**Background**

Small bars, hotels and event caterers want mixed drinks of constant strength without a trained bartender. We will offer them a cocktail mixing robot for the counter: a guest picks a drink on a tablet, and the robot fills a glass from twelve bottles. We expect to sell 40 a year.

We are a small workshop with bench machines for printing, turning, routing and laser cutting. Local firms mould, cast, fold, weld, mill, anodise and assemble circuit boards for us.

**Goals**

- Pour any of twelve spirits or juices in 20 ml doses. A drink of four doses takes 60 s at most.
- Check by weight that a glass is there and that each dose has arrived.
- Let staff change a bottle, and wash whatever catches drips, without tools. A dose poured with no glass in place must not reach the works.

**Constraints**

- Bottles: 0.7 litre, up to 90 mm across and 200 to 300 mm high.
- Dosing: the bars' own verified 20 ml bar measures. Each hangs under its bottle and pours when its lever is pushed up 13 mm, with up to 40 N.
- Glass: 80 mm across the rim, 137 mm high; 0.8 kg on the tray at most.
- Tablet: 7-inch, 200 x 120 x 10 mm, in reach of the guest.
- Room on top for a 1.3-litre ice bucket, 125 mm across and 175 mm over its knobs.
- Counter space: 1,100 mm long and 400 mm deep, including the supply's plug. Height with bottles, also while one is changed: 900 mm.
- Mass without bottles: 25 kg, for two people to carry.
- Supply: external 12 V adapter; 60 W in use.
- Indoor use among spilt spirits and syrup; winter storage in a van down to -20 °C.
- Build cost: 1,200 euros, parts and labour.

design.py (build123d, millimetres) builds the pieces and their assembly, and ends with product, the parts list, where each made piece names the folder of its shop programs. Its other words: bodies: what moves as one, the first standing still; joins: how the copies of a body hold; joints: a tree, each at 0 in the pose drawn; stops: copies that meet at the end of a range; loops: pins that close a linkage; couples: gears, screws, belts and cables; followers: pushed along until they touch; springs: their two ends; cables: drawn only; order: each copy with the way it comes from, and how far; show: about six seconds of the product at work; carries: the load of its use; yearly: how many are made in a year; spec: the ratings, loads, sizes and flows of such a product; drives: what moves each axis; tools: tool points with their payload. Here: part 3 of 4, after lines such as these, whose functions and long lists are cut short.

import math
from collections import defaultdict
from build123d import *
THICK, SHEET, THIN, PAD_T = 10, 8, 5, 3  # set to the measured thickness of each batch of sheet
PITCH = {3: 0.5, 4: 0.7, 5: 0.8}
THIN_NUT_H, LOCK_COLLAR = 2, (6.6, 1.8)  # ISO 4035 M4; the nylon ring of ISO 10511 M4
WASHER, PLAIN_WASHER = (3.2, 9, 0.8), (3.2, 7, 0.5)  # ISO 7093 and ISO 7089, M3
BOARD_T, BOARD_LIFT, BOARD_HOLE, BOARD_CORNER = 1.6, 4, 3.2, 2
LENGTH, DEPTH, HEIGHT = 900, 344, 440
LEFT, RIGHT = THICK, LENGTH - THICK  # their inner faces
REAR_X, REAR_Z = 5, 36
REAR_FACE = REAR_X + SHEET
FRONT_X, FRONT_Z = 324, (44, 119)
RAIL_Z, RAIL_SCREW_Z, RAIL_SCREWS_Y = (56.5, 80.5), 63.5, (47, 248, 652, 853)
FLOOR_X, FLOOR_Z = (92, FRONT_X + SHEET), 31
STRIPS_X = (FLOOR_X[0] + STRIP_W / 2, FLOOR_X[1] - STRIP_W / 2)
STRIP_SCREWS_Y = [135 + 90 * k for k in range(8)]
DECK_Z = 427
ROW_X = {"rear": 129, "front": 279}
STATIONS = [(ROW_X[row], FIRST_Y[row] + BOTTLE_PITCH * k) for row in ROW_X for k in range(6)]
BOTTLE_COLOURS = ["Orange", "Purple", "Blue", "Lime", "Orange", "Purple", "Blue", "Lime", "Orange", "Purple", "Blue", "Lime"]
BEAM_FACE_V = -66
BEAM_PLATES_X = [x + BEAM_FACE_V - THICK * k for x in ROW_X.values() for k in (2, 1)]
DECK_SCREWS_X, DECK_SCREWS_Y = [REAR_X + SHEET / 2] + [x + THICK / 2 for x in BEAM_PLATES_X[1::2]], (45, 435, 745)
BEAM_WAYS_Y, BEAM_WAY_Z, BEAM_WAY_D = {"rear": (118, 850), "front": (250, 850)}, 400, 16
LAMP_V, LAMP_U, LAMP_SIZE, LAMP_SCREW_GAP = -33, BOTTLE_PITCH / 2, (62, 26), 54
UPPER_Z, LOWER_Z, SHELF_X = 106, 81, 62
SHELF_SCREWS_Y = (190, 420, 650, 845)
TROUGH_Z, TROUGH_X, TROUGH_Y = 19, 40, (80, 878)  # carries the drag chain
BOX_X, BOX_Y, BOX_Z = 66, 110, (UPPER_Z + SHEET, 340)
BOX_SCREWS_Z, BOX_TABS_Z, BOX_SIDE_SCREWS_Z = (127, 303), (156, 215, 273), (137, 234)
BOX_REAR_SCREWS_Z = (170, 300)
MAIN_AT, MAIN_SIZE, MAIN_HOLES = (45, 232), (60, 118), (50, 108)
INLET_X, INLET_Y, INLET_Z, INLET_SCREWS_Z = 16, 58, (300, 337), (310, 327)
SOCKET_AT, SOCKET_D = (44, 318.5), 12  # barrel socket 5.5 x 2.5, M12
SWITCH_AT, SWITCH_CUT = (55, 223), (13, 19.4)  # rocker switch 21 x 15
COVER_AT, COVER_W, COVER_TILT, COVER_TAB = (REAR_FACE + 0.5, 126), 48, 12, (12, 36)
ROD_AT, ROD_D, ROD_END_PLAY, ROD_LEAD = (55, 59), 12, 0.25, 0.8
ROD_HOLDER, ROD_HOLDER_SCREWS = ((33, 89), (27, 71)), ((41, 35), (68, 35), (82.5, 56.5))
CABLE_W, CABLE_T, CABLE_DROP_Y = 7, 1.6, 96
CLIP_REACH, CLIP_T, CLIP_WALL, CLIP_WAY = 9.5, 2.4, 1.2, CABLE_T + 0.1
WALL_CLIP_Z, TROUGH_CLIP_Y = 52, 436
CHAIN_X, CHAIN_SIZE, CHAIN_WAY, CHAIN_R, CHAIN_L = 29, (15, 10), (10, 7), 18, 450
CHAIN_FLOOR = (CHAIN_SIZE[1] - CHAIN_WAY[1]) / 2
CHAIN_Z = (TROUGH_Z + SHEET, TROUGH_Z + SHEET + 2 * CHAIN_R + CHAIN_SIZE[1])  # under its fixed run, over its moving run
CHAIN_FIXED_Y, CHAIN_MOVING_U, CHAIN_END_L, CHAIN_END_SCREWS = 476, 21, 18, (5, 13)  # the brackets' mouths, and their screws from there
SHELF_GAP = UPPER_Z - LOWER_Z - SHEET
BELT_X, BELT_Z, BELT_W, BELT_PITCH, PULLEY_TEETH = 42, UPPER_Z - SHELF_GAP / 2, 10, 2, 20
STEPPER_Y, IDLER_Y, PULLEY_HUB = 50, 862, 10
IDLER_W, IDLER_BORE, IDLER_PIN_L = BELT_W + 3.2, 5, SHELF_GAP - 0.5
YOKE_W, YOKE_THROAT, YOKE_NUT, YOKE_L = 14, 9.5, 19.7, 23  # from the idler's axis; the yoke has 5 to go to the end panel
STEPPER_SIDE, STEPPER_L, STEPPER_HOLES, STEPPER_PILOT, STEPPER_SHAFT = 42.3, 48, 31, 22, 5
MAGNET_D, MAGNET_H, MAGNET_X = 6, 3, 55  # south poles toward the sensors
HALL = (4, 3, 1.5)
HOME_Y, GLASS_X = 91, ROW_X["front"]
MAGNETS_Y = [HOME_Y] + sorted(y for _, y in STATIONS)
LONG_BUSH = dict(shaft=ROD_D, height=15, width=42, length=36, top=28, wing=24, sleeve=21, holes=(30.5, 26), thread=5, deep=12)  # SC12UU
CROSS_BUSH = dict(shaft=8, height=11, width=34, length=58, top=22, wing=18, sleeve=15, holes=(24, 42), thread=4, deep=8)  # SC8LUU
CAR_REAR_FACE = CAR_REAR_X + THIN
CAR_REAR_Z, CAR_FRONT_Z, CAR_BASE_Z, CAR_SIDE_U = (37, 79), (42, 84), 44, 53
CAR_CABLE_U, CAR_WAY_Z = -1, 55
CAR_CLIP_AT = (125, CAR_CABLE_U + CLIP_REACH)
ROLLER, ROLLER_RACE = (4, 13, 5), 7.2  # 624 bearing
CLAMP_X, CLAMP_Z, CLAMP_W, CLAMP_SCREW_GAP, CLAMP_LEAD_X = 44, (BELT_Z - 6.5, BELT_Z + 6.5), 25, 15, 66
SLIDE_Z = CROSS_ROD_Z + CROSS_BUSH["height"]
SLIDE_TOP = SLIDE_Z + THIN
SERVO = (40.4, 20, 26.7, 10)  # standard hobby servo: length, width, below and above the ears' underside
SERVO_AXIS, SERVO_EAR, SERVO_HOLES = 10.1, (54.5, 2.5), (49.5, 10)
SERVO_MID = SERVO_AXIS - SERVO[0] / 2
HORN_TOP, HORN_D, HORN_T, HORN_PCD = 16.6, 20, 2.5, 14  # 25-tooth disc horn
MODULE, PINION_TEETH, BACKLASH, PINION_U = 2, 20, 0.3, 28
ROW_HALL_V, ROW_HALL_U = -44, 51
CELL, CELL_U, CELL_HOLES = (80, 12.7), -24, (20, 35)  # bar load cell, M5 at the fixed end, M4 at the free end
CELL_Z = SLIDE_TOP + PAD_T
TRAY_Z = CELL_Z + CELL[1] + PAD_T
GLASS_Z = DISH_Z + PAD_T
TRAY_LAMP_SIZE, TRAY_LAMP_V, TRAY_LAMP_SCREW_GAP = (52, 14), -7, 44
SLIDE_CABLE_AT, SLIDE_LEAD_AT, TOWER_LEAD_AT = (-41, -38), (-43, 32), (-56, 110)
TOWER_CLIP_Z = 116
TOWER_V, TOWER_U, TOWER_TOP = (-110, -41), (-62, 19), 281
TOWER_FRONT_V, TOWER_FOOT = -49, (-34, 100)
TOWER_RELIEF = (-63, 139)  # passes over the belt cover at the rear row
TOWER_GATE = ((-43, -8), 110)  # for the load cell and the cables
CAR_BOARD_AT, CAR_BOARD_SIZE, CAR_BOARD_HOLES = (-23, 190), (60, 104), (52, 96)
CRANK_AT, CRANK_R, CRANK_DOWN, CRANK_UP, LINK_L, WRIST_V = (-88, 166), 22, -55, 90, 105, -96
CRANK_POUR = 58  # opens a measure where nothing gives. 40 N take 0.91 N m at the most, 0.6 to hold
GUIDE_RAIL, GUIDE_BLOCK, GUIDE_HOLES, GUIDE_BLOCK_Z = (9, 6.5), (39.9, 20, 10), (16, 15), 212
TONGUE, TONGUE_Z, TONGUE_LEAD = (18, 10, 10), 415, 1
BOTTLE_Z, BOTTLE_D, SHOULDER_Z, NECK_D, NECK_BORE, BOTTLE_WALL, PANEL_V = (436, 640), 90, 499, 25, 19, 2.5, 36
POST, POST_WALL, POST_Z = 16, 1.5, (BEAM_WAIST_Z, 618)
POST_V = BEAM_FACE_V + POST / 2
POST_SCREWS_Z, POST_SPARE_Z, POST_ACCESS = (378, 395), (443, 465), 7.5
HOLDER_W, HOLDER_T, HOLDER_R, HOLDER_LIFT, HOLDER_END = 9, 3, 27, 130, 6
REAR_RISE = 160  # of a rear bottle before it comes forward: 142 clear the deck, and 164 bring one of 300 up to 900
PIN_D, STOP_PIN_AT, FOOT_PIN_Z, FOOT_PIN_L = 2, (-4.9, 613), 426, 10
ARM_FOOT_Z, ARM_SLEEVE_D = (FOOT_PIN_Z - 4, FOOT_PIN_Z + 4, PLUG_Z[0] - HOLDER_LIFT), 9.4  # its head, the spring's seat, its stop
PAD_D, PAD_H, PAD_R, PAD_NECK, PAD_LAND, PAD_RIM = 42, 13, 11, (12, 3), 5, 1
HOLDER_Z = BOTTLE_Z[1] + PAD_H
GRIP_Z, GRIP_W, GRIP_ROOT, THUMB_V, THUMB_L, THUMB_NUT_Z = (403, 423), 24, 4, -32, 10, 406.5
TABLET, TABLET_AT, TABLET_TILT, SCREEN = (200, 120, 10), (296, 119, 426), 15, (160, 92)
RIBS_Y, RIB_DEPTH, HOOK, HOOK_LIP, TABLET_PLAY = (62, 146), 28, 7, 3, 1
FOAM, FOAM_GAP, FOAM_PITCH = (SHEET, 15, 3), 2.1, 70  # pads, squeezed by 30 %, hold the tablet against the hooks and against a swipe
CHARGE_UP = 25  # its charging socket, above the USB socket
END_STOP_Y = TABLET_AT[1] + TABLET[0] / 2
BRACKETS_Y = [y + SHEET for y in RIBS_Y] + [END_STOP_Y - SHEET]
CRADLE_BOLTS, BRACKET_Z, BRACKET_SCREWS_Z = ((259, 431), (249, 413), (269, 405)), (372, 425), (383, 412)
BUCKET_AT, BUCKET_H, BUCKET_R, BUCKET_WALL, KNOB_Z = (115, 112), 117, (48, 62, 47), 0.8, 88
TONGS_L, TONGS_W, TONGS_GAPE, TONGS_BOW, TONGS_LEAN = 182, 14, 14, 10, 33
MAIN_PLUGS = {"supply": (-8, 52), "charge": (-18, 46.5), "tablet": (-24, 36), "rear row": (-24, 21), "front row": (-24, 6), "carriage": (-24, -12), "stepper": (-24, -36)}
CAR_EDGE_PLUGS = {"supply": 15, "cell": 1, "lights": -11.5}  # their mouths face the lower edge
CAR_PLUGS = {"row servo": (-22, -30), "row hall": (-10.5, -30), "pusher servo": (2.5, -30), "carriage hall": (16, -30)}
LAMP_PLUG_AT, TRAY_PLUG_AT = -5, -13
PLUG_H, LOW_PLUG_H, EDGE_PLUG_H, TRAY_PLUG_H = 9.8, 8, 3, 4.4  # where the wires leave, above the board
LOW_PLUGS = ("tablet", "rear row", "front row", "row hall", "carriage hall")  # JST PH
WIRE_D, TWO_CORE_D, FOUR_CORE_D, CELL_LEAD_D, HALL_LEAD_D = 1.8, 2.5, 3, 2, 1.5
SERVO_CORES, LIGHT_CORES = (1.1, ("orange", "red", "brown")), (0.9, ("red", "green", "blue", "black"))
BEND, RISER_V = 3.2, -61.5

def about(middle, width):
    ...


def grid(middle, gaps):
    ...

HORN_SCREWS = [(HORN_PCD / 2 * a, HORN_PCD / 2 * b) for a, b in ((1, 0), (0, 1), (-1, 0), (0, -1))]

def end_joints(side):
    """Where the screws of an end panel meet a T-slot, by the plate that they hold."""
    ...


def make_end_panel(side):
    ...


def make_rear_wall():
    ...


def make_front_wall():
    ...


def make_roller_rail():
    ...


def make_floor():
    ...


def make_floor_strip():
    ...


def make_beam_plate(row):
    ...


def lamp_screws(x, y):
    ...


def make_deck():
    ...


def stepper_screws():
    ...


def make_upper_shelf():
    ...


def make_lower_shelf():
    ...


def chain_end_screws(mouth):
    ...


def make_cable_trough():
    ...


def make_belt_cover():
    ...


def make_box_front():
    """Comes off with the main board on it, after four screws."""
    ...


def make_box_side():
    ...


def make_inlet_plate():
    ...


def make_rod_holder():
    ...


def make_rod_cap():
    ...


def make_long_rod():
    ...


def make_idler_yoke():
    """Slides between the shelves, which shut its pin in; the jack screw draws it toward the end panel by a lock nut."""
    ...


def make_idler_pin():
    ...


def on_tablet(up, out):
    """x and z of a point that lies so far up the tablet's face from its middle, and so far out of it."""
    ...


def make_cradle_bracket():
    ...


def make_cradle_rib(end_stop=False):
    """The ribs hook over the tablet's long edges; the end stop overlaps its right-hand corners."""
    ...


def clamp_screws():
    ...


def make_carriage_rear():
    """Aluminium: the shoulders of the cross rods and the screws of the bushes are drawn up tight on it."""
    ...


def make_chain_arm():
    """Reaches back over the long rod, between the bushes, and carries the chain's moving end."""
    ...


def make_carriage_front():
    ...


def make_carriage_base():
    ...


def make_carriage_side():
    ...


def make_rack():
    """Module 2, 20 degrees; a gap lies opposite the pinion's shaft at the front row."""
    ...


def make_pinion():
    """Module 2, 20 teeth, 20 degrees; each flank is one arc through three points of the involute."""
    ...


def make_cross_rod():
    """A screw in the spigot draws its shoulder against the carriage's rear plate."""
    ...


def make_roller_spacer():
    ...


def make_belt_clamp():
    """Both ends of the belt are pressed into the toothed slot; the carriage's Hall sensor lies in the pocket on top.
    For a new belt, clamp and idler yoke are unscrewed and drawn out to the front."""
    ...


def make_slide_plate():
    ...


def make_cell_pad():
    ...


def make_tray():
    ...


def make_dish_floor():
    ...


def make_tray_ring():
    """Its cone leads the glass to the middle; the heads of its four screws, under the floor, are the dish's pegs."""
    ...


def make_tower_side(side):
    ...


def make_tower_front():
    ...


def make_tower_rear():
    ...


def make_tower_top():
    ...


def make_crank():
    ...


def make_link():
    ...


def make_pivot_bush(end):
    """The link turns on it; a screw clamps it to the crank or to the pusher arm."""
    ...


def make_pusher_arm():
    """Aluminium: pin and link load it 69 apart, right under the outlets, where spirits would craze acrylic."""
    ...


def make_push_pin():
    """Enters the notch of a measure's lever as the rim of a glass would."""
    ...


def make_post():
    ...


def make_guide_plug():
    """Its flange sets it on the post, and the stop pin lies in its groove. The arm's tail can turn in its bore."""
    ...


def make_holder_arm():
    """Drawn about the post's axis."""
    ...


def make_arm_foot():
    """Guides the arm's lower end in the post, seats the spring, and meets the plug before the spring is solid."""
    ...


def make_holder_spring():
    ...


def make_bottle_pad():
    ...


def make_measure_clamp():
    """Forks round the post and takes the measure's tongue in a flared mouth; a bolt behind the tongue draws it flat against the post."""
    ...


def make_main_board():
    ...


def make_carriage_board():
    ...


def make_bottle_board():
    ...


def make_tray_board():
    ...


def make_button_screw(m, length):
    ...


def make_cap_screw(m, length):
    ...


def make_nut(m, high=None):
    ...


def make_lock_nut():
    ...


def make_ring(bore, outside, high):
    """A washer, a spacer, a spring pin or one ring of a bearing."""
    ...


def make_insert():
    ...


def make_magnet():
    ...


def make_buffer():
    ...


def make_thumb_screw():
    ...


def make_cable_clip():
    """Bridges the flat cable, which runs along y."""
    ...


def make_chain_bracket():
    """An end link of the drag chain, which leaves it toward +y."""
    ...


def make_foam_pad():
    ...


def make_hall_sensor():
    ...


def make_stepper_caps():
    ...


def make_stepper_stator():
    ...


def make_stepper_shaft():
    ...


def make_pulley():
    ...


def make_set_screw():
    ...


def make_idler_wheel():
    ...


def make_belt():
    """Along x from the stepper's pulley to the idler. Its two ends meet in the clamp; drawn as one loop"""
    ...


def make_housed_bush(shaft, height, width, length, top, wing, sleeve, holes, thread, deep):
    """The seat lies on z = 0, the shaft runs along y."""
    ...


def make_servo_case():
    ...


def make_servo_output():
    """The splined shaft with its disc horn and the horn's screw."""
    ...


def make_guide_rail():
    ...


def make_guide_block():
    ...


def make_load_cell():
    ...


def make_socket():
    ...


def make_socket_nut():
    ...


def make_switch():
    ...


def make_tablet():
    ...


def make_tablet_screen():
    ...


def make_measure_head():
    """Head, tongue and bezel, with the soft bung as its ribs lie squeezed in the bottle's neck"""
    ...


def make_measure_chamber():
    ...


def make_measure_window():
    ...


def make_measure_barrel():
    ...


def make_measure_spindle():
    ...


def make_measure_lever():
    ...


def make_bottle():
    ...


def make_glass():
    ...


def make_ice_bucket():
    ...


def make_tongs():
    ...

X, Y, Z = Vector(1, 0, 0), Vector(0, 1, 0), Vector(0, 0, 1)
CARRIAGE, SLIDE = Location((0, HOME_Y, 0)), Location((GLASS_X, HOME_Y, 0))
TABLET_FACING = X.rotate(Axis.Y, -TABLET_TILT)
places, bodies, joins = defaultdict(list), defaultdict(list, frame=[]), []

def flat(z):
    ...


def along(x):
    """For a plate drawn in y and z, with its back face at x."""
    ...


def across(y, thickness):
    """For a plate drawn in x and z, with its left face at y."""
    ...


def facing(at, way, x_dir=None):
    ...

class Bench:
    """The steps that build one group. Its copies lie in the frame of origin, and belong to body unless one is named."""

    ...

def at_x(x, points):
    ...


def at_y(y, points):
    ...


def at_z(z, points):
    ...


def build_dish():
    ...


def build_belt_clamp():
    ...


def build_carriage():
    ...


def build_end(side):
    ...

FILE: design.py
def build_floor():
    b = Bench("floor")
    b.put("Floor", flat(FLOOR_Z))
    b.put_all("Floor strip", [Location((x, 0, FLOOR_Z - SHEET)) for x in STRIPS_X], -Z)
    b.screws((4, 16), at_z(FLOOR_Z - SHEET, [(STRIPS_X[0], y) for y in STRIP_SCREWS_Y]), Z)
    b.bolts((4, 20), at_z(FLOOR_Z + SHEET, [(STRIPS_X[1], y) for y in STRIP_SCREWS_Y]), -Z, 2 * SHEET)
    return b


def build_front_wall():
    b = Bench("front wall")
    b.put("Front wall", along(FRONT_X))
    b.put("Roller rail", along(FRONT_X - THICK), -X)
    b.screws((4, 16), at_x(FRONT_X + SHEET, [(y, RAIL_SCREW_Z) for y in RAIL_SCREWS_Y]), -X)
    return b


def build_trough():
    b, top = Bench("trough"), CHAIN_Z[0]
    b.put("Cable trough", flat(TROUGH_Z))
    b.put("Chain bracket", Location((CHAIN_X, CHAIN_FIXED_Y, top)), Z)
    b.screws((3, 6), at_z(top + CHAIN_FLOOR, chain_end_screws(CHAIN_FIXED_Y)), -Z)
    b.put("Cable clip", facing((CHAIN_X, TROUGH_CLIP_Y, top), Z, -X), Z)
    b.screws((4, 8), [(CHAIN_X - CLIP_REACH, TROUGH_CLIP_Y, top + CLIP_T)], -Z)
    return b


def build_idler():
    b = Bench("idler", origin=Location((BELT_X, IDLER_Y, BELT_Z)))
    b.put("Idler yoke", Location())
    b.put("Lock nut M4", facing((0, YOKE_NUT, 0), -Y, Z), Z)
    b.step([b.copy("Idler hub", flat(-IDLER_W / 2)), b.copy("Idler wheel", Location(), "idler")], -Y)
    b.put("Idler pin", flat(-SHELF_GAP / 2), -Z)
    return b


def build_upper_shelf():
    b = Bench("upper shelf")
    shelf = b.put("Upper shelf", flat(UPPER_Z))
    for magnet in b.put_all("Magnet", [Location((MAGNET_X, y, UPPER_Z)) for y in MAGNETS_Y], -Z):
        b.join(magnet, shelf, "glue")
    motor, hub = facing((BELT_X, STEPPER_Y, UPPER_Z + SHEET), -Z, X), facing((BELT_X, STEPPER_Y, BELT_Z), -Z, X)
    drive = Bench("stepper with pulley")
    drive.step([drive.copy("Stepper caps", motor), drive.copy("Stepper stator", motor), drive.copy("Stepper shaft", motor, "pulley")])
    drive.put("Pulley", hub, -Z, body="pulley")
    drive.put("Set screw", hub * facing((0, STEPPER_SHAFT / 2 + 4.5, -PULLEY_HUB), Y), -Y, body="pulley")
    b.take(drive, Z)
    b.washered_screws(12, at_z(UPPER_Z, stepper_screws()), Z)
    return b


def build_back():
    """The rear wall with the whole belt drive: the belt is laid and pressed into its clamp before the lower shelf closes it in."""
    b = Bench("back")

    def fasten(z, size, nut_side):
        b.tee_joints(size, at_x(REAR_X, [(y, z + SHEET / 2) for y in SHELF_SCREWS_Y]), X, SHEET, nut_side)

    b.put("Rear wall", along(REAR_X))
    b.put("Cable clip", facing((REAR_FACE, CABLE_DROP_Y, WALL_CLIP_Z), X, Y), X)
    b.screws((4, 10), [(REAR_FACE + CLIP_T, CABLE_DROP_Y + CLIP_REACH, WALL_CLIP_Z)], -X)
    b.take(build_upper_shelf(), X)
    fasten(UPPER_Z, (4, 25), Z)
    b.take(build_idler(), -Z)
    b.put("Belt", facing((BELT_X, STEPPER_Y, BELT_Z - BELT_W / 2), Z, Y), in_place="wound")
    b.take(build_belt_clamp(), -Z)
    b.put("Lower shelf", flat(LOWER_Z), X)
    fasten(LOWER_Z, (4, 25), -Z)
    b.take(build_trough(), X)
    fasten(TROUGH_Z, (3, 16), -Z)
    return b


def build_box_front():
    b = Bench("box front")
    b.put("Box front", along(BOX_X))
    b.put_all("Board spacer", [facing(p, -X) for p in at_x(BOX_X, grid(MAIN_AT, MAIN_HOLES))], -X)
    b.put("Main board", MAIN_PLACE, -X)
    b.bolts((3, 20), at_x(BOX_X + SHEET, grid(MAIN_AT, MAIN_HOLES)), -X, SHEET + BOARD_LIFT + BOARD_T)
    return b


def build_inlet():
    b = Bench("inlet")
    b.put("Inlet plate", along(INLET_X))
    b.put("Supply socket", facing((INLET_X, *SOCKET_AT), -X, Y), -X)
    b.put("Socket nut", facing((INLET_X + SHEET, *SOCKET_AT), X), X)
    return b


def build_cradle_arm(k, y, rib_y):
    b = Bench(f"cradle arm {k}")
    b.put("Cradle bracket", across(y, SHEET))
    rib = b.put("Cradle rib" if rib_y < y else "Cradle end stop", across(rib_y, SHEET), Y if rib_y > y else -Y)
    b.bolts((4, 20), at_y(min(y, rib_y), CRADLE_BOLTS), Y, 2 * SHEET)
    if rib_y < y:
        seats = at_y(rib_y + SHEET / 2, [on_tablet(up, -TABLET[2] - FOAM_GAP) for up in about(0, FOAM_PITCH)])
        for pad in b.put_all("Foam pad", [facing(p, TABLET_FACING, Y) for p in seats], TABLET_FACING):
            b.join(pad, rib, "glue")  # self-adhesive
    return b


def build_holder(k, x, y):
    """Put together and pinned on the bench."""
    b = Bench(f"holder {k}", f"holder {k}", Location((x + POST_V, y, 0)))
    arm = b.put("Holder arm", Location())
    b.put("Bottle pad", Location((-POST_V, 0, BOTTLE_Z[1])), -Z)
    b.screws((3, 10), [(-POST_V, 0, HOLDER_Z + HOLDER_T)], -Z)
    b.put("Guide plug", Location(), -Z, 200, "frame")
    b.put("Holder spring", flat(ARM_FOOT_Z[1]), -Z, 200, "frame")
    b.put("Arm foot", Location(), -Z, 60)
    b.join(b.put("Foot pin", facing((-FOOT_PIN_L / 2, 0, FOOT_PIN_Z), X), -X), arm, "press")
    post = b.put("Post", Location(), -Z, 200, "frame")
    b.join(b.put("Stop pin", facing((STOP_PIN_AT[0], -POST / 2, STOP_PIN_AT[1]), Y), -Y, 18, "frame"), post, "press")
    return b


def fit_holders(b, x, stations):
    face, ys = x + BEAM_FACE_V, stations.values()
    for k, y in stations.items():
        b.take(build_holder(k, x, y), Z, 80)
    b.bolts((4, 30), [(face + POST_WALL, y, z) for y in ys for z in POST_SCREWS_Z], -X, POST_WALL + 2 * THICK, kind="Cap screw")
    b.put_all("Measure clamp", [Location((x, y, 0)) for y in ys], X)
    b.bolts((4, 45), [(face + POST + GRIP_ROOT, y, TONGUE_Z) for y in ys], -X, GRIP_ROOT + POST + 2 * THICK, kind="Cap screw")
    b.put_all("Nut M4", [Location((x + THUMB_V, y, THUMB_NUT_Z)) for y in ys], X)


def hang_bottle(b, k, spot, colour):
    """The bung goes into the upright bottle, and both are hung up together under the lifted holder.
    A rear one comes in over the front posts and down in front of the pad, or straight down if the holder is turned aside."""
    pair = Bench(f"bottle {k}", origin=spot)
    head, chamber, window, barrel, spindle, lever = pair.step(
        [pair.copy(f"Measure {part}", Location()) for part in ("head", "chamber", "window", "barrel")] + [pair.copy(f"Measure {part}", Location(), f"valve {k}") for part in ("spindle", "lever")])
    pair.join(window, chamber, "weld")  # the measure comes welded into one, its lever tight on the spindle
    pair.join(barrel, chamber, "weld")
    pair.join(lever, spindle, "press")
    bottles[k] = pair.put(f"{colour} bottle", Location(), Z)
    pair.join(bottles[k], head, "rests")
    out, clear = TONGUE[0] + 2, (BOTTLE_D + PAD_D) / 2 + 2
    way = [[out, 0, 0], [0, 0, HOLDER_LIFT - 2], [clear - out, 0, 0], [0, 0, REAR_RISE - HOLDER_LIFT + 2], [DEPTH, 0, 0]] if spot.position.X == ROW_X["rear"] else [[2 * clear, 0, 0]]
    b.take(pair, path=way, aside=dict.fromkeys(bodies[f"holder {k}"], [0, 0, HOLDER_LIFT]))


def build_top():
    """The deck with both beams, their holders and clamps, and the tablet's cradle."""
    b = Bench("top")
    b.put("Deck", flat(DECK_Z))
    b.put_all("Bottle board", LAMP_PLACES, -Z)
    b.screws((3, 8), at_z(DECK_Z - BOARD_T, [p for station in STATIONS for p in lamp_screws(*station)]), Z)
    for row, row_x in ROW_X.items():
        face = row_x + BEAM_FACE_V
        beam = Bench(f"{row} beam")
        beam.put(f"{row.title()} beam plate", along(face - 2 * THICK))
        beam.put(f"{row.title()} beam plate", along(face - THICK), X)
        if row == "front":
            for k, (y, rib_y) in enumerate(zip(BRACKETS_Y, (*RIBS_Y, END_STOP_Y)), 1):
                beam.take(build_cradle_arm(k, y, rib_y), X, 60)
                beam.tee_joints((4, 35), at_x(face - 2 * THICK, [(y + SHEET / 2, z) for z in BRACKET_SCREWS_Z]), X, 2 * THICK, Y)
        b.take(beam, -Z, 100)
        b.tee_joints((4, 25), at_z(DECK_Z + SHEET, [(face - THICK / 2, y) for y in DECK_SCREWS_Y]), -Z, SHEET, X)
        fit_holders(b, row_x, {k: y for k, (x, y) in enumerate(STATIONS, 1) if x == row_x})
    return b


def tongs_place():
    """The tips stand on the bucket's floor, and the legs lean on its rim."""
    lean = math.radians(TONGS_LEAN)
    rise = BUCKET_H - BUCKET_WALL
    gape = TONGS_GAPE - (TONGS_GAPE - TONGS_BOW) * (rise / math.cos(lean) - TONGS_L / 2) / (TONGS_L / 2 - TONGS_BOW) + 0.5
    foot = rise * math.tan(lean) - math.sqrt((BUCKET_R[2] - BUCKET_WALL) ** 2 - gape**2)
    return Location((0, foot + TONGS_W / 2 * math.cos(lean), BUCKET_WALL + TONGS_W / 2 * math.sin(lean)), (TONGS_LEAN, 0, 0))

def build_robot():
    """The frame is built lying on its left end panel, so that the long plates stand upright in it until the right one is on."""
    b = Bench("robot")

    def fasten(side, *plates):
        outer, way = (0, Y) if side == "left" else (LENGTH, -Y)
        nut_side = {"rear wall": -X, "floor": Z, "upper shelf": Z, "lower shelf": -Z, "beam backs": -X}
        for plate in plates:
            b.tee_joints((4, 25), at_y(outer, end_joints(side)[plate]), way, THICK, nut_side.get(plate, X), [X * 30, Z * -150] if plate == "beam faces" else ())

    b.take(build_end("left"))
    b.take(build_back(), Y)
    fasten("left", "rear wall", "upper shelf", "lower shelf")
    for group in (build_inlet(), build_floor(), build_front_wall()):
        b.take(group, Y, LENGTH)
        fasten("left", group.name)
    b.put("Box side", across(BOX_Y, SHEET), Y, LENGTH)
    b.tee_joints((4, 25), at_x(REAR_X, [(BOX_Y + SHEET / 2, z) for z in BOX_REAR_SCREWS_Z]), X, SHEET, Y)
    b.take(build_box_front(), path=[[0, THICK + 1, 0], [40, 0, 0], [0, 0, HEIGHT]])
    fasten("left", "box")
    b.tee_joints((4, 25), at_x(BOX_X + SHEET, [(BOX_Y + SHEET / 2, z) for z in BOX_SIDE_SCREWS_Z]), -X, SHEET, Y)
    b.take(build_carriage(), Y, LENGTH)
    b.put("Belt cover", Location((COVER_AT[0], 0, COVER_AT[1]), (0, COVER_TILT, 0)), Y, LENGTH)
    b.take(build_top(), path=[[0, 2 * THICK, 0], [0, 0, 200]])
    fasten("left", "beam backs", "beam faces")
    b.tee_joints((4, 25), at_z(DECK_Z + SHEET, [(REAR_X + SHEET / 2, y) for y in DECK_SCREWS_Y]), -Z, SHEET, -X)
    under_cover = at_y(LENGTH, end_joints("right")["upper shelf"])
    b.tee_nuts(4, under_cover, -Y, THICK, -Z)  # these two lie flat in the standing shelf until the panel is on
    b.take(build_end("right"), Y)
    b.screws((4, 25), under_cover, -Y)
    fasten("right", "rear wall", "lower shelf", "floor", "front wall", "beam backs", "beam faces")

    b.put("Long rod", facing((ROD_AT[0], LEFT + ROD_END_PLAY, ROD_AT[1]), Y), Y, LENGTH)
    b.put("Rod cap", across(LENGTH, PAD_T), Y)
    b.screws((4, 20), at_y(LENGTH + PAD_T, ROD_HOLDER_SCREWS[:2]), -Y)
    b.screws((3, 12), [p + CARRIAGE.position for p in at_x(CAR_REAR_FACE, clamp_screws())], -X, "carriage", then=[Z * 100])
    b.screws((4, 25), [(BELT_X, LENGTH, BELT_Z)], -Y)  # the jack screw: tensions the belt to 25 N

    for k, ((x, y), colour) in enumerate(zip(STATIONS, BOTTLE_COLOURS), 1):
        hang_bottle(b, k, Location((x, y, 0)), colour)
    b.put_all("Thumb screw", [facing((x + THUMB_V, y, TONGUE_Z - TONGUE[2] / 2 - THUMB_L), -Z) for x, y in STATIONS], -Z, THUMB_L + 2, then=[Y * 25, Z * -150])

    tablet = Location(Plane(TABLET_AT, x_dir=Y, z_dir=TABLET_FACING))
    b.step([b.copy("Tablet", tablet), b.copy("Tablet screen", tablet)], -Y, TABLET[0])
    for seat in ("Cradle rib-1", "Cradle rib-2", *[f"Foam pad-{k}" for k in range(1, 5)]):
        b.join("Tablet-1", seat, "rests")
    bucket = Location((*BUCKET_AT, DECK_Z + SHEET))
    b.join(b.put("Ice bucket", bucket, Z), "Deck-1", "rests")
    b.join(b.put("Tongs", bucket * tongs_place(), Z, BUCKET_H + 10), "Ice bucket-1", "rests")
    off_the_tray = [[0, 0, SHEET + 4], [120, 0, 0]]
    b.take(build_dish(), path=off_the_tray)
    b.join("Dish floor-1", "Tray-1", "rests")
    b.join(b.put("Glass", SLIDE * flat(GLASS_Z), body="slide", path=off_the_tray), "Dish floor-1", "rests")
    return b.steps


MAIN_PLACE = facing((BOX_X - BOARD_LIFT, *MAIN_AT), -X, -Y)
CAR_BOARD_PLACE = facing((TOWER_FRONT_V - BOARD_LIFT, *CAR_BOARD_AT), -X, -Y)
TRAY_BOARD_PLACE = Location((TRAY_LAMP_V, 0, SLIDE_TOP))
LAMP_PLACES = [facing((x + LAMP_V, y + LAMP_U, DECK_Z), -Z, X) for x, y in STATIONS]
ROW_SERVO = Location((0, PINION_U, SLIDE_Z - SERVO_EAR[1]))
PUSHER_SERVO = facing((CRANK_AT[0], TOWER_U[1], CRANK_AT[1]), Y, -Z)
bottles = {}
order = build_robot()


# Cables; the two Hall sensors and the load cell come with their leads, and the carriage's Hall lead is tied along its cable

def run(body, d, *corners, origin=Location()):
    """Points along straight runs from corner to corner, with bends of a little over three diameters."""
    corners = [Vector(c) + origin.position for c in corners]
    ways = [(b - a).normalized() for a, b in zip(corners, corners[1:])]
    points = [(corners[0], ways[0])]
    for corner, before, after in zip(corners[1:], ways, ways[1:]):
        back = BEND * d * math.tan(math.radians(before.get_angle(after)) / 2)
        points += [(corner - before * back, before), (corner + after * back, after)]
    return [[body, [round(v, 2) for v in at], [round(v, 3) for v in way]] for at, way in points + [(corners[-1], ways[-1])]]


def half_turn(body, start, way, over, origin=Location()):
    """A rolling loop: it sets out along way, and comes back so far over."""
    start = Vector(start) + origin.position
    points = (start, way), (start + (over + way * over.length) / 2, over.normalized()), (start + over, -way)
    return [[body, [round(v, 2) for v in at], list(heading)] for at, heading in points]


def cable(d, *stretches, finish="black rubber"):
    return {"d": d, "finish": finish, "through": sum(stretches, [])}


def lead(body, d, *corners, origin=Location(), finish="black rubber"):
    return cable(d, run(body, d, *corners, origin=origin), finish=finish)


def flat_lead(d, colours, *corners):
    """The cores of a flat lead on the slide, side by side; at the carriage board they lie along its plug."""
    points = [(Vector(at), Vector(way)) for _, at, way in run("slide", 1.7 * d, *corners, origin=SLIDE)]
    sides = [Y]
    for (_, a), (_, b) in zip(points[::-1], points[-2::-1]):
        sides.insert(0, sides[0] - (a + b) * (sides[0].dot(b) / (1 + a.dot(b))))
    return [cable(d, [["slide", list(at + side * d * (k - (len(colours) - 1) / 2)), list(way)] for (at, way), side in zip(points, sides)], finish=f"{colour} rubber") for k, colour in enumerate(colours)]


def on_board(place, at, height):
    return (place * Pos(*at, BOARD_T + height)).position


def plug_height(name):
    return LOW_PLUG_H if name in LOW_PLUGS else PLUG_H


def main_plug(name, out=0):
    return on_board(MAIN_PLACE, MAIN_PLUGS[name], plug_height(name) + out)


def car_plug(name, out=0):
    return on_board(CAR_BOARD_PLACE, CAR_PLUGS[name], plug_height(name) + out)


def into_car_plug(name):
    """The last corners of a lead that rises behind the board, clear of the belt cover below it."""
    top = car_plug(name, 8)
    return (RISER_V, top.Y, TOWER_RELIEF[1] - 10), (RISER_V, top.Y, TOWER_RELIEF[1] + 2), top - Z * 10, top, car_plug(name)


def into_edge_plug(name, z):
    mouth = on_board(CAR_BOARD_PLACE, (CAR_EDGE_PLUGS[name], -CAR_BOARD_SIZE[1] / 2), EDGE_PLUG_H)
    return (mouth.X, mouth.Y, z), mouth


def supply_wires():
    tag, pole = Vector(INLET_X + 20, *SOCKET_AT), Y * 2
    (switch_x, switch_z), x = SWITCH_AT, INLET_X + 28
    return [
        lead("frame", WIRE_D, tag, (x, tag.Y, tag.Z), (x, 30, tag.Z - 16), (switch_x - 5, 30, switch_z + 27), (switch_x, 30, switch_z + 7), (switch_x, 20, switch_z + 7), finish="red rubber"),
        lead("frame", WIRE_D, (switch_x, 20, switch_z), (switch_x, 37, switch_z), (x - 4, 37, switch_z + 14), main_plug("supply", 10) - pole, main_plug("supply") - pole, finish="red rubber"),
        lead("frame", WIRE_D, tag - Z * 4, (x, tag.Y, tag.Z - 4), (x, tag.Y + 14, tag.Z - 10), main_plug("supply", 10) + pole, main_plug("supply") + pole)]


def stepper_lead():
    socket, plug = Vector(BELT_X, STEPPER_Y + STEPPER_SIDE / 2 + 4, UPPER_Z + SHEET + STEPPER_L - 5), main_plug("stepper", 14)
    return lead("frame", FOUR_CORE_D, socket, socket + Y * 17, (plug.X, socket.Y + 17, plug.Z), plug, main_plug("stepper"))


def tablet_lead(plug_name, d, up, out, turn_x, aside):
    """From the main board through both beams to a socket that lies so far up the tablet's edge."""
    (x, z), way_z = on_tablet(up, -TABLET[2] / 2), BEAM_WAY_Z + aside[1]
    (rear_y, front_y), between = [BEAM_WAYS_Y[row][0] + aside[0] for row in ROW_X], BEAM_PLATES_X[2] - 19
    corners = (turn_x, rear_y, way_z), (between, rear_y, way_z), (between, front_y, way_z), (x, front_y, way_z), (x, front_y, z), (x, END_STOP_Y - 4, z)
    return lead("frame", d, main_plug(plug_name), main_plug(plug_name, out), *corners)


def bus_leads(row):
    """From the main board to the first bottle board of a row, and on from board to board over the measure clamps."""
    x, ys = ROW_X[row] + LAMP_V + LAMP_PLUG_AT, [y + LAMP_U for row_x, y in STATIONS if row_x == ROW_X[row]]
    low, high, half = DECK_Z - BOARD_T - EDGE_PLUG_H, (DECK_Z + GRIP_Z[1]) / 2, LAMP_SIZE[1] / 2

    def over_clamp(y):
        return (x, y - half - 18, high), (x, y - half - 6, low), (x, y - half, low)

    plug, z = main_plug(f"{row} row", 26 if row == "rear" else 32), BEAM_WAY_Z + (-3 if row == "rear" else 3)
    y, front_y, between = BEAM_WAYS_Y["rear"][0] + 3, BEAM_WAYS_Y["front"][0] + 3, BEAM_PLATES_X[2] - 25
    way = [(x, y, z), (x, y + 40, high)] if row == "rear" else [(between, y, z), (between, front_y, z), (x, front_y, z), (x, front_y + 25, high)]
    yield lead("frame", FOUR_CORE_D, main_plug(f"{row} row"), plug, (plug.X, y, z), *way, *over_clamp(ys[0]))
    for a, b in zip(ys, ys[1:]):
        yield lead("frame", FOUR_CORE_D, (x, a + half, low), (x, a + half + 6, low), (x, a + half + 18, high), *over_clamp(b))


def loop_to_slide(d, u, z, up_u, *more):
    """The loop that stands on the carriage's base and rolls as the slide moves; then the way up through the slide plate, and on."""
    v = SLIDE_CABLE_AT[0]
    return half_turn("slide", (-10, u, z), X, Y * (up_u - u), SLIDE), run("slide", d, (v + 10, up_u, z), (v, up_u, z), (v, up_u, SLIDE_TOP + 7), *more, origin=SLIDE)


def chain_loop():
    """With the carriage at home. The fixed run lies on the trough, and the moving run carries itself."""
    y = (CHAIN_L - math.pi * CHAIN_R + CHAIN_FIXED_Y + HOME_Y + CHAIN_MOVING_U) / 2
    low, high = CHAIN_Z[0] + CHAIN_SIZE[1] / 2, CHAIN_Z[1] - CHAIN_SIZE[1] / 2
    return [["frame", [CHAIN_X, CHAIN_FIXED_Y, low], list(Y)], *half_turn("frame", (CHAIN_X, y, low), Y, Z * (high - low)), ["carriage", [CHAIN_X, HOME_Y + CHAIN_MOVING_U, high], list(-Y)]]


def drag_chain():
    """Its links are not drawn"""
    return cable(CHAIN_SIZE[1], chain_loop(), finish="black plastic")


def four_cores(*stretches):
    """The flat cable. Each stretch comes with the way that its width lies, and it twists from one to the next."""
    points = [(body, Vector(at), way, (side - Vector(way) * side.dot(Vector(way))).normalized()) for side, stretch in stretches for body, at, way in stretch]
    return [cable(CABLE_T, [[body, list(at + side * CABLE_T * (k - 1.5)), way] for body, at, way, side in points]) for k in range(4)]


def carriage_cable():
    """Down the rear wall, along the trough, through the chain and under the long rod; beyond the carriage's clip it stands on edge."""
    lie, plug, u, y = CLIP_WAY / 2, main_plug("carriage", 29), CAR_CABLE_U, CABLE_DROP_Y
    wall_x, off_wall, trough_z, base_z = REAR_FACE + lie, REAR_FACE + CABLE_W / 2, CHAIN_Z[0] + lie, CAR_BASE_Z + THIN + lie
    low, high = CHAIN_Z[0] + CHAIN_SIZE[1] / 2, CHAIN_Z[1] - CHAIN_SIZE[1] / 2
    down = run("frame", CABLE_T, main_plug("carriage"), plug, (wall_x, y, plug.Z - 35), (wall_x, y, WALL_CLIP_Z - 5))
    lying = run("frame", CABLE_T, (off_wall, y, trough_z + 6), (off_wall, y, trough_z), (CHAIN_X, y + 50, trough_z), (CHAIN_X, TROUGH_CLIP_Y + 8, trough_z),
                (CHAIN_X, CHAIN_FIXED_Y - CHAIN_END_L, low), (CHAIN_X, CHAIN_FIXED_Y - 10, low))
    leaving = run("carriage", CABLE_T, (CHAIN_X, CHAIN_MOVING_U - 10, high), (CHAIN_X, u - 2, high), (CHAIN_X, u - 2, high - 6), origin=CARRIAGE)
    under_rod = run("carriage", CABLE_T, (CHAIN_X, u, base_z + 5.5), (CHAIN_X, u, base_z), (CAR_CLIP_AT[0] + 10, u, base_z), origin=CARRIAGE)
    through_clip = [(TOWER_FRONT_V - lie, SLIDE_CABLE_AT[1], TOWER_CLIP_Z + dz) for dz in (-14, 9.5)]
    below, mouth = into_edge_plug("supply", TOWER_CLIP_Z + 16.5)
    loop, rise = loop_to_slide(CABLE_T, u, CAR_BASE_Z + THIN + CABLE_W / 2, SLIDE_CABLE_AT[1] - 1, *through_clip, below, mouth + Z * 5)
    return four_cores((Y, down), (X, lying + chain_loop() + leaving), (Y, under_rod), (Z, loop), (Y, rise))


def carriage_hall_lead():
    top, z, u = CLAMP_Z[1] - HALL[2] / 2, CAR_WAY_Z, SLIDE_CABLE_AT[1] + 2
    on_carriage = run("carriage", HALL_LEAD_D, (MAGNET_X + HALL[1] / 2, 0, top), (CLAMP_LEAD_X, 0, top), (CLAMP_LEAD_X, 0, z), (CAR_CLIP_AT[0] + 10, 0, z), origin=CARRIAGE)
    return cable(HALL_LEAD_D, on_carriage, *loop_to_slide(HALL_LEAD_D, 0, z, u, (RISER_V, u + 3, TOWER_GATE[1] - 2), *into_car_plug("carriage hall")))


def slide_leads():
    (lead_v, lead_u), (way_v, way_z), right = SLIDE_LEAD_AT, TOWER_LEAD_AT, TOWER_U[1]
    servo_end, servo_z = SERVO_MID - SERVO[0] / 2, ROW_SERVO.position.Z - SERVO[2] + 4
    pusher_u, pusher_z, pusher_plug = right - SERVO[2] + 4, CRANK_AT[1] - SERVO_AXIS, car_plug("pusher servo", 24)
    hall, cell = Vector(ROW_HALL_V, ROW_HALL_U - HALL[2] / 2, SLIDE_Z + (THIN + HALL[1]) / 2), Vector(-CELL[0] / 2, CELL_U, CELL_Z + CELL[1] / 2)
    lights, lights_end = on_board(TRAY_BOARD_PLACE, (TRAY_PLUG_AT, 0), TRAY_PLUG_H), into_edge_plug("lights", TRAY_Z - 6)
    return [
        *flat_lead(*SERVO_CORES, (servo_end, PINION_U, servo_z), (lead_v, PINION_U, servo_z), (lead_v, lead_u, SLIDE_Z - 8), (lead_v, lead_u, SLIDE_TOP + 10), (way_v + 1, lead_u, way_z - 1), (way_v + 1, 5, way_z - 1), *into_car_plug("row servo")),
        *flat_lead(*SERVO_CORES, (CRANK_AT[0], pusher_u, pusher_z), (CRANK_AT[0], pusher_u, pusher_z - 10), (CRANK_AT[0], pusher_plug.Y, pusher_z - 10), pusher_plug, car_plug("pusher servo")),
        *flat_lead(*LIGHT_CORES, lights, (lights.X, 0, TRAY_Z - 6), (lights.X - 14, lights_end[0][1], TRAY_Z - 6), *lights_end),
        lead("slide", HALL_LEAD_D, hall, hall + Z * 6, (way_v - 1, lead_u + 8, hall.Z + 6), (way_v - 1, right + 7, way_z + 1.5), (way_v - 1, right - 12, way_z + 1.5), (RISER_V, -6, way_z + 8), *into_car_plug("row hall"), origin=SLIDE),
        lead("slide", CELL_LEAD_D, cell, *into_edge_plug("cell", cell.Z), origin=SLIDE)]


cables = [*supply_wires(), stepper_lead(), tablet_lead("tablet", FOUR_CORE_D, 0, 14, 32, (-4, 0)), tablet_lead("charge", TWO_CORE_D, CHARGE_UP, 9, 27, (-3, 4.5)),
          *bus_leads("rear"), *bus_leads("front"), drag_chain(), *carriage_cable(), carriage_hall_lead(), *slide_leads()]


def copies(piece, shape):
    return [place * shape for place in places[piece]]


if __name__ == "__main__":
    bottle = make_bottle()
    assembly = Compound(children=[
        *copies("Left end panel", make_end_panel("left")),  # Left end panel
        *copies("Rod holder", make_rod_holder()),  # Rod holder
        *copies("Buffer", make_buffer()),  # Buffer
        *copies("Power switch", make_switch()),  # Power switch
        *copies("Rear wall", make_rear_wall()),  # Rear wall
        *copies("Cable trough", make_cable_trough()),  # Cable trough
        *copies("Chain bracket", make_chain_bracket()),  # Chain bracket
        *copies("Lower shelf", make_lower_shelf()),  # Lower shelf
        *copies("Cable clip", make_cable_clip()),  # Cable clip
        *copies("Upper shelf", make_upper_shelf()),  # Upper shelf
        *copies("Magnet", make_magnet()),  # Magnet
        *copies("Stepper caps", make_stepper_caps()),  # Stepper caps
        *copies("Stepper stator", make_stepper_stator()),  # Stepper stator
        *copies("Stepper shaft", make_stepper_shaft()),  # Stepper shaft
        *copies("Pulley", make_pulley()),  # Pulley
        *copies("Set screw", make_set_screw()),  # Set screw
        *copies("Wide washer", make_ring(*WASHER)),  # Wide washer
        *copies("Inlet plate", make_inlet_plate()),  # Inlet plate
        *copies("Supply socket", make_socket()),  # Supply socket
        *copies("Socket nut", make_socket_nut()),  # Socket nut
        *copies("Floor", make_floor()),  # Floor
        *copies("Floor strip", make_floor_strip()),  # Floor strip
        *copies("Front wall", make_front_wall()),  # Front wall
        *copies("Roller rail", make_roller_rail()),  # Roller rail
        *copies("Box side", make_box_side()),  # Box side
        *copies("Box front", make_box_front()),  # Box front
        *copies("Board spacer", make_ring(BOARD_HOLE, 6, BOARD_LIFT)),  # Board spacer
        *copies("Main board", make_main_board()),  # Main board
        *copies("Long rod", make_long_rod()),  # Long rod
        *copies("Rod cap", make_rod_cap()),  # Rod cap
        *copies("Carriage base", make_carriage_base()),  # Carriage base
        *copies("Carriage side", make_carriage_side()),  # Carriage side
        *copies("Belt clamp", make_belt_clamp()),  # Belt clamp
        *copies("Insert", make_insert()),  # Insert
        *copies("Carriage rear", make_carriage_rear()),  # Carriage rear
        *copies("Chain arm", make_chain_arm()),  # Chain arm
        *copies("Long bush", make_housed_bush(**LONG_BUSH)),  # Long bush
        *copies("Hall sensor", make_hall_sensor()),  # Hall sensor
        *copies("Carriage front", make_carriage_front()),  # Carriage front
        *copies("Roller spacer", make_roller_spacer()),  # Roller spacer
        *copies("Roller inner ring", make_ring(ROLLER[0], ROLLER_RACE, ROLLER[2])),  # Roller inner ring
        *copies("Roller outer ring", make_ring(ROLLER_RACE + 0.1, *ROLLER[1:])),  # Roller outer ring
        *copies("Slide plate", make_slide_plate()),  # Slide plate
        *copies("Tower front", make_tower_front()),  # Tower front
        *copies("Carriage board", make_carriage_board()),  # Carriage board
        *copies("Tower left side", make_tower_side("left")),  # Tower left side
        *copies("Tower right side", make_tower_side("right")),  # Tower right side
        *copies("Guide rail", make_guide_rail()),  # Guide rail
        *copies("Guide block", make_guide_block()),  # Guide block
        *copies("Pusher servo", make_servo_case()),  # Pusher servo
        *copies("Pusher servo horn", make_servo_output()),  # Pusher servo horn
        *copies("Tower rear", make_tower_rear()),  # Tower rear
        *copies("Tower top", make_tower_top()),  # Tower top
        *copies("Row servo", make_servo_case()),  # Row servo
        *copies("Row servo horn", make_servo_output()),  # Row servo horn
        *copies("Cell pad", make_cell_pad()),  # Cell pad
        *copies("Load cell", make_load_cell()),  # Load cell
        *copies("Cross bush", make_housed_bush(**CROSS_BUSH)),  # Cross bush
        *copies("Tray board", make_tray_board()),  # Tray board
        *copies("Pinion", make_pinion()),  # Pinion
        *copies("Tray", make_tray()),  # Tray
        *copies("Dish floor", make_dish_floor()),  # Dish floor
        *copies("Tray ring", make_tray_ring()),  # Tray ring
        *copies("Crank", make_crank()),  # Crank
        *copies("Pusher arm", make_pusher_arm()),  # Pusher arm
        *copies("Push pin", make_push_pin()),  # Push pin
        *copies("Crank bush", make_pivot_bush("crank")),  # Crank bush
        *copies("Wrist bush", make_pivot_bush("wrist")),  # Wrist bush
        *copies("Link", make_link()),  # Link
        *copies("Cross rod", make_cross_rod()),  # Cross rod
        *copies("Rack", make_rack()),  # Rack
        *copies("Idler yoke", make_idler_yoke()),  # Idler yoke
        *copies("Idler pin", make_idler_pin()),  # Idler pin
        *copies("Idler hub", make_ring(IDLER_BORE + 0.1, 8, IDLER_W)),  # Idler hub
        *copies("Idler wheel", make_idler_wheel()),  # Idler wheel
        *copies("Belt", make_belt()),  # Belt
        *copies("Belt cover", make_belt_cover()),  # Belt cover
        *copies("Deck", make_deck()),  # Deck
        *copies("Bottle board", make_bottle_board()),  # Bottle board
        *copies("Rear beam plate", make_beam_plate("rear")),  # Rear beam plate
        *copies("Post", make_post()),  # Post
        *copies("Measure clamp", make_measure_clamp()),  # Measure clamp
        *copies("Measure head", make_measure_head()),  # Measure head
        *copies("Measure chamber", make_measure_chamber()),  # Measure chamber
        *copies("Measure window", make_measure_window()),  # Measure window
        *copies("Measure barrel", make_measure_barrel()),  # Measure barrel
        *copies("Measure spindle", make_measure_spindle()),  # Measure spindle
        *copies("Measure lever", make_measure_lever()),  # Measure lever
        *copies("Thumb screw", make_thumb_screw()),  # Thumb screw
        *copies("Front beam plate", make_beam_plate("front")),  # Front beam plate
        *copies("Cradle bracket", make_cradle_bracket()),  # Cradle bracket
        *copies("Cradle rib", make_cradle_rib()),  # Cradle rib
        *copies("Foam pad", make_foam_pad()),  # Foam pad
        *copies("Cradle end stop", make_cradle_rib(end_stop=True)),  # Cradle end stop
        *copies("Right end panel", make_end_panel("right")),  # Right end panel
        *copies("Orange bottle", bottle),  # Orange bottle
        *copies("Purple bottle", bottle),  # Purple bottle
        *copies("Blue bottle", bottle),  # Blue bottle
        *copies("Lime bottle", bottle),  # Lime bottle
        *copies("Holder arm", make_holder_arm()),  # Holder arm
        *copies("Bottle pad", make_bottle_pad()),  # Bottle pad
        *copies("Guide plug", make_guide_plug()),  # Guide plug
        *copies("Holder spring", make_holder_spring()),  # Holder spring
        *copies("Arm foot", make_arm_foot()),  # Arm foot
        *copies("Foot pin", make_ring(PIN_D - 0.8, PIN_D, FOOT_PIN_L)),  # Foot pin
        *copies("Stop pin", make_ring(PIN_D - 0.8, PIN_D, POST)),  # Stop pin
        *copies("Tablet", make_tablet()),  # Tablet
        *copies("Tablet screen", make_tablet_screen()),  # Tablet screen
        *copies("Ice bucket", make_ice_bucket()),  # Ice bucket
        *copies("Tongs", make_tongs()),  # Tongs
        *copies("Glass", make_glass()),  # Glass
        *copies("Cap screw M3x10", make_cap_screw(3, 10)),  # Cap screw M3x10
        *copies("Cap screw M3x12", make_cap_screw(3, 12)),  # Cap screw M3x12
        *copies("Cap screw M4x16", make_cap_screw(4, 16)),  # Cap screw M4x16
        *copies("Cap screw M4x30", make_cap_screw(4, 30)),  # Cap screw M4x30
        *copies("Cap screw M4x45", make_cap_screw(4, 45)),  # Cap screw M4x45
        *copies("Lock nut M4", make_lock_nut()),  # Lock nut M4
        *copies("Nut M3", make_nut(3)),  # Nut M3
        *copies("Nut M4", make_nut(4)),  # Nut M4
        *copies("Screw M3x6", make_button_screw(3, 6)),  # Screw M3x6
        *copies("Screw M3x8", make_button_screw(3, 8)),  # Screw M3x8
        *copies("Screw M3x10", make_button_screw(3, 10)),  # Screw M3x10
        *copies("Screw M3x12", make_button_screw(3, 12)),  # Screw M3x12
        *copies("Screw M3x16", make_button_screw(3, 16)),  # Screw M3x16
        *copies("Screw M3x20", make_button_screw(3, 20)),  # Screw M3x20
        *copies("Screw M4x8", make_button_screw(4, 8)),  # Screw M4x8
        *copies("Screw M4x10", make_button_screw(4, 10)),  # Screw M4x10
        *copies("Screw M4x12", make_button_screw(4, 12)),  # Screw M4x12
        *copies("Screw M4x16", make_button_screw(4, 16)),  # Screw M4x16
        *copies("Screw M4x18", make_button_screw(4, 18)),  # Screw M4x18
        *copies("Screw M4x20", make_button_screw(4, 20)),  # Screw M4x20
        *copies("Screw M4x25", make_button_screw(4, 25)),  # Screw M4x25
        *copies("Screw M4x35", make_button_screw(4, 35)),  # Screw M4x35
        *copies("Screw M5x12", make_button_screw(5, 12)),  # Screw M5x12
        *copies("Screw M5x16", make_button_screw(5, 16)),  # Screw M5x16
        *copies("Thin nut M4", make_nut(4, THIN_NUT_H)),  # Thin nut M4
        *copies("Washer M3", make_ring(*PLAIN_WASHER)),  # Washer M3
    ])


def made(names, material, finish):
    return {name: {"folder": name.lower().replace(" ", "_"), "material": material, "finish": finish} for name in names}


def bought(name, material, finish, grams, **more):
    return {"bought": name, "material": material, "finish": finish, "grams": grams, **more}


def tapped(m, points, top, bottom):
    return [{"male": False, "d": m, "pitch": PITCH[m], "from": [x, y, top], "to": [x, y, bottom]} for x, y in points]


def housed_bush(name, grams, sizes):
    return bought(name, "aluminium", "aluminium", grams, threads=tapped(sizes["thread"], grid((0, 0), sizes["holes"]), 0, sizes["deep"]))


def fastener(name):
    kind, size = name.rsplit(" ", 1)
    standard = {"Screw": "ISO7380", "Cap screw": "ISO4762", "Nut": "ISO4032", "Thin nut": "ISO4035", "Lock nut": "ISO10511", "Washer": "ISO7089"}.get(kind)
    return standard and {"bought": f"{standard} {size}", "material": "stainless steel 304", "finish": "stainless steel"}


def hinge(name, on, at, axis, **more):
    return {"name": name, "type": "hinge", "on": on, "moves": name, "at": list(at), "axis": list(axis), **more}


def slide(name, on, moves, at, axis, span, **more):
    return {"name": name, "type": "slide", "on": on, "moves": moves, "at": list(at), "axis": list(axis), "range": span, **more}


def on_slide(v, u, z):
    return [GLASS_X + v, HOME_Y + u, z]


def pour(station):
    x, y = STATIONS[station - 1]
    return [{"move": {"carriage": y - HOME_Y, "row": x - GLASS_X}, "seconds": 1.2}, {"move": {"crank": CRANK_POUR - CRANK_DOWN}, "seconds": 0.6}, {"move": {"crank": 0}, "seconds": 0.5}]


BLACK = "#0b0b0d plastic"
STEPPER = "NEMA 17 stepper, 48 long, with a socket for its lead, 1.7 A, 0.55 N m"
ROW_MOTOR = "hobby servo standard 55 g, metal gears, turns on and on, 7.4 V, 1 N m"
PUSH_MOTOR = "hobby servo standard 65 g, digital, 270 deg, 7.4 V, 3.2 N m"
GUIDE = "profile rail and carriage miniature 9, long, 95 long, 2.55 kN"
IDLER = "timing idler pulley GT2, 20 teeth, 10 mm belt, on ball bearings, bore 5"
MEASURE = "bar measure 20 ml, push-up valve with return spring and air vent"
TABLET_NAME = "7-inch tablet, 200 x 120 x 10, with a USB host socket and a barrel socket for 5 V"
SOCKET = "panel socket for a 5.5 x 2.5 barrel plug, M12 x 1, 12 V 7 A"
HORN_THREADS = tapped(3, HORN_SCREWS, HORN_TOP, HORN_TOP - HORN_T)
NUMBERS = range(1, len(STATIONS) + 1)

product = {
    "name": "Cocktail mixing robot",
    "yearly": 40,
    "pieces": {
        **made(["Left end panel", "Right end panel", "Rear wall", "Front wall", "Roller rail", "Floor", "Floor strip", "Rear beam plate", "Front beam plate", "Deck",
                "Upper shelf", "Lower shelf", "Cable trough", "Belt cover", "Box front", "Box side", "Inlet plate", "Rod holder", "Rod cap", "Cradle bracket", "Cradle rib", "Cradle end stop",
                "Carriage front", "Carriage base", "Carriage side", "Rack", "Pinion", "Slide plate", "Cell pad", "Tray ring",
                "Tower left side", "Tower right side", "Tower front", "Tower rear", "Tower top", "Crank", "Link"], "acrylic", BLACK),
        **made(["Tray", "Dish floor"], "acrylic", "white plastic"),
        **made(["Carriage rear", "Pusher arm"], "aluminium 6061-T6", "black anodised aluminium"),
        **made(["Long rod", "Cross rod"], "hardened shaft steel", "ground steel"),  # stainless shafting, X46Cr13, against spilt drink
        **made(["Push pin", "Idler pin"], "stainless steel 303", "stainless steel"),
        **made(["Roller spacer", "Crank bush", "Wrist bush"], "brass C360", "brass"),
        **made(["Belt clamp", "Chain arm", "Idler yoke", "Measure clamp"], "PA12", "black plastic"),
        **made(["Guide plug", "Arm foot"], "PA12", "#b4b6b8 plastic"),
        **made(["Post"], "aluminium 6063-T6", "aluminium"),
        **made(["Holder arm"], "stainless spring steel 301", "stainless steel"),
        **made(["Holder spring"], "stainless steel 304", "stainless steel"),
        **made(["Bottle pad"], "acetal (POM)", "black plastic"),
        **made(["Main board", "Carriage board", "Bottle board", "Tray board"], "FR4", "green plastic"),
        "Stepper caps": bought(STEPPER, "die-cast aluminium", "aluminium", 53, threads=tapped(3, grid((0, 0), (STEPPER_HOLES, STEPPER_HOLES)), 0, -4.5)),
        "Stepper stator": bought(STEPPER, "laminated steel", "black paint", 313),
        "Stepper shaft": bought(STEPPER, "stainless steel 303", "ground steel", 4),
        "Pulley": bought("timing pulley GT2, 20 teeth, 10 mm belt, bore 5", "aluminium 6061", "aluminium", 7, threads=[{"male": False, "d": 3, "pitch": PITCH[3], "from": [0, STEPPER_SHAFT / 2, -PULLEY_HUB], "to": [0, 8, -PULLEY_HUB]}]),
        "Set screw": {"bought": "ISO4026 M3x5"},
        "Idler hub": bought(IDLER, "bearing steel", "ground steel", 4),
        "Idler wheel": bought(IDLER, "aluminium 6061", "aluminium", 5),
        "Belt": bought("timing belt round-tooth 2 mm, 10 wide, open, 1664 long", "rubber", "black rubber", 21, flexible=True),
        "Long bush": housed_bush("housed linear ball bush 12, block 42 x 36 x 28, 410 N", 102, LONG_BUSH),
        "Cross bush": housed_bush("housed linear ball bush 8, long, block 34 x 58 x 22, 431 N", 102, CROSS_BUSH),
        "Roller inner ring": {"bought": "BEARING 624"},
        "Roller outer ring": {"bought": "BEARING 624"},
        "Row servo": bought(ROW_MOTOR, "pa6, glass-filled", "black plastic", 52),
        "Row servo horn": bought(ROW_MOTOR, "aluminium", "aluminium", 3, threads=HORN_THREADS),
        "Pusher servo": bought(PUSH_MOTOR, "pa6, glass-filled", "black plastic", 61),
        "Pusher servo horn": bought(PUSH_MOTOR, "aluminium", "aluminium", 3, threads=HORN_THREADS),
        "Guide rail": bought(GUIDE, "bearing steel", "ground steel", 32),
        "Guide block": bought(GUIDE, "bearing steel", "ground steel", 26, threads=tapped(3, grid((0, 0), GUIDE_HOLES), GUIDE_BLOCK[2], GUIDE_BLOCK[2] - 3)),
        "Load cell": bought("bar load cell 3 kg, 80 x 12.7 x 12.7", "aluminium", "aluminium", 27, threads=tapped(5, [(-x, 0) for x in CELL_HOLES], 0, CELL[1]) + tapped(4, [(x, 0) for x in CELL_HOLES], 0, CELL[1])),
        "Hall sensor": bought("Hall sensor A3144, 5 V, on a three-core lead", "epoxy", "black plastic", 0.2),
        "Insert": {"bought": "INSERT M3x6"},
        "Magnet": {"bought": "MAGNET 6x3"},
        "Buffer": bought("self-adhesive rubber foot 20 x 10, 6 kg", "polyurethane", "black rubber", 2.5),
        "Wide washer": bought("large or penny washer ISO7093 M3, 9 x 0.8, zinc steel", "mild steel", "zinc steel", 0.35),
        "Board spacer": bought("round spacer M3 x 4, bore 3.2, outside 6, nylon", "pa6", "natural white nylon", 0.1),
        "Cable clip": bought("nylon clip for flat cable 7 x 1.6, 10 wide, M4, black", "pa6", "black plastic", 0.5),
        "Chain bracket": bought("end bracket of a drag chain 10 x 7 inside, R18, 450 long, sold with it", "pa6, glass-filled", "black plastic", 1.5),

        "Foam pad": bought("self-adhesive EPDM foam pad 15 x 8 x 3", "foam", "black rubber", 0.05),
        "Supply socket": bought(SOCKET, "pa6, glass-filled", "black plastic", 2.5, threads=[{"male": True, "d": SOCKET_D, "pitch": 1, "from": [0, 0, -14], "to": [0, 0, 0]}]),
        "Socket nut": bought("panel nut M12 x 1", "brass, nickel-plated", "nickel", 2, threads=[{"male": False, "d": SOCKET_D, "pitch": 1, "from": [0, 0, 0], "to": [0, 0, 4.3]}]),
        "Power switch": bought("rectangular rocker switch 21 x 15, cut-out 19.2 x 13, 1-pole, 10 A", "pa66", "black plastic", 4),
        "Thumb screw": bought("knurled thumb screw M4 x 10, with collar, head 16 x 9.5", "stainless steel 303", "blackened steel", 8.6, threads=[{"male": True, "d": 4, "pitch": PITCH[4], "from": [0, 0, 0], "to": [0, 0, -THUMB_L]}]),
        "Foot pin": bought("slotted spring pin ISO 8752 2 x 10, heavy duty, 2.82 kN", "stainless spring steel 301", "stainless steel", 0.16, flexible=True),
        "Stop pin": bought("slotted spring pin ISO 8752 2 x 16, heavy duty, 2.82 kN", "stainless spring steel 301", "stainless steel", 0.25, flexible=True),
        "Measure head": bought(MEASURE, "PP", "black plastic", 28),
        "Measure chamber": bought(MEASURE, "PP", "#e4e3f4 plastic", 26),
        "Measure window": bought(MEASURE, "PS", "#c9cede plastic", 2),
        "Measure barrel": bought(MEASURE, "PP", "black plastic", 12),
        "Measure spindle": bought(MEASURE, "PP", "white plastic", 8),
        "Measure lever": bought(MEASURE, "PP", "black plastic", 3),
        "Tablet": bought(TABLET_NAME, "PC-ABS", "black plastic", 260),
        "Tablet screen": bought(TABLET_NAME, "glass", "#2b2b2a plastic", 40),
        **{f"{colour} bottle": bought("glass bottle 0.7 l", "glass", f"{tint} plastic", 380, prop=True) for colour, tint in (("Blue", "#101a8c"), ("Lime", "#b4dc14"), ("Orange", "#f0480a"), ("Purple", "#780a82"))},
        "Glass": bought("highball glass 0.35 l", "glass", "#8cd20a plastic", 290, prop=True),
        "Ice bucket": bought("ice bucket 1.3 l", "stainless steel 304", "chrome", 380, prop=True),
        "Tongs": bought("ice tongs", "stainless steel 304", "chrome", 45, prop=True),
        # The screws of rollers, horns, guide block and cross rods have a nylon locking patch (liquid locker cracks acrylic)
        **{name: fastener(name) for name in places if " M" in name and fastener(name)},
    },
    "bodies": dict(bodies),
    "joins": joins,
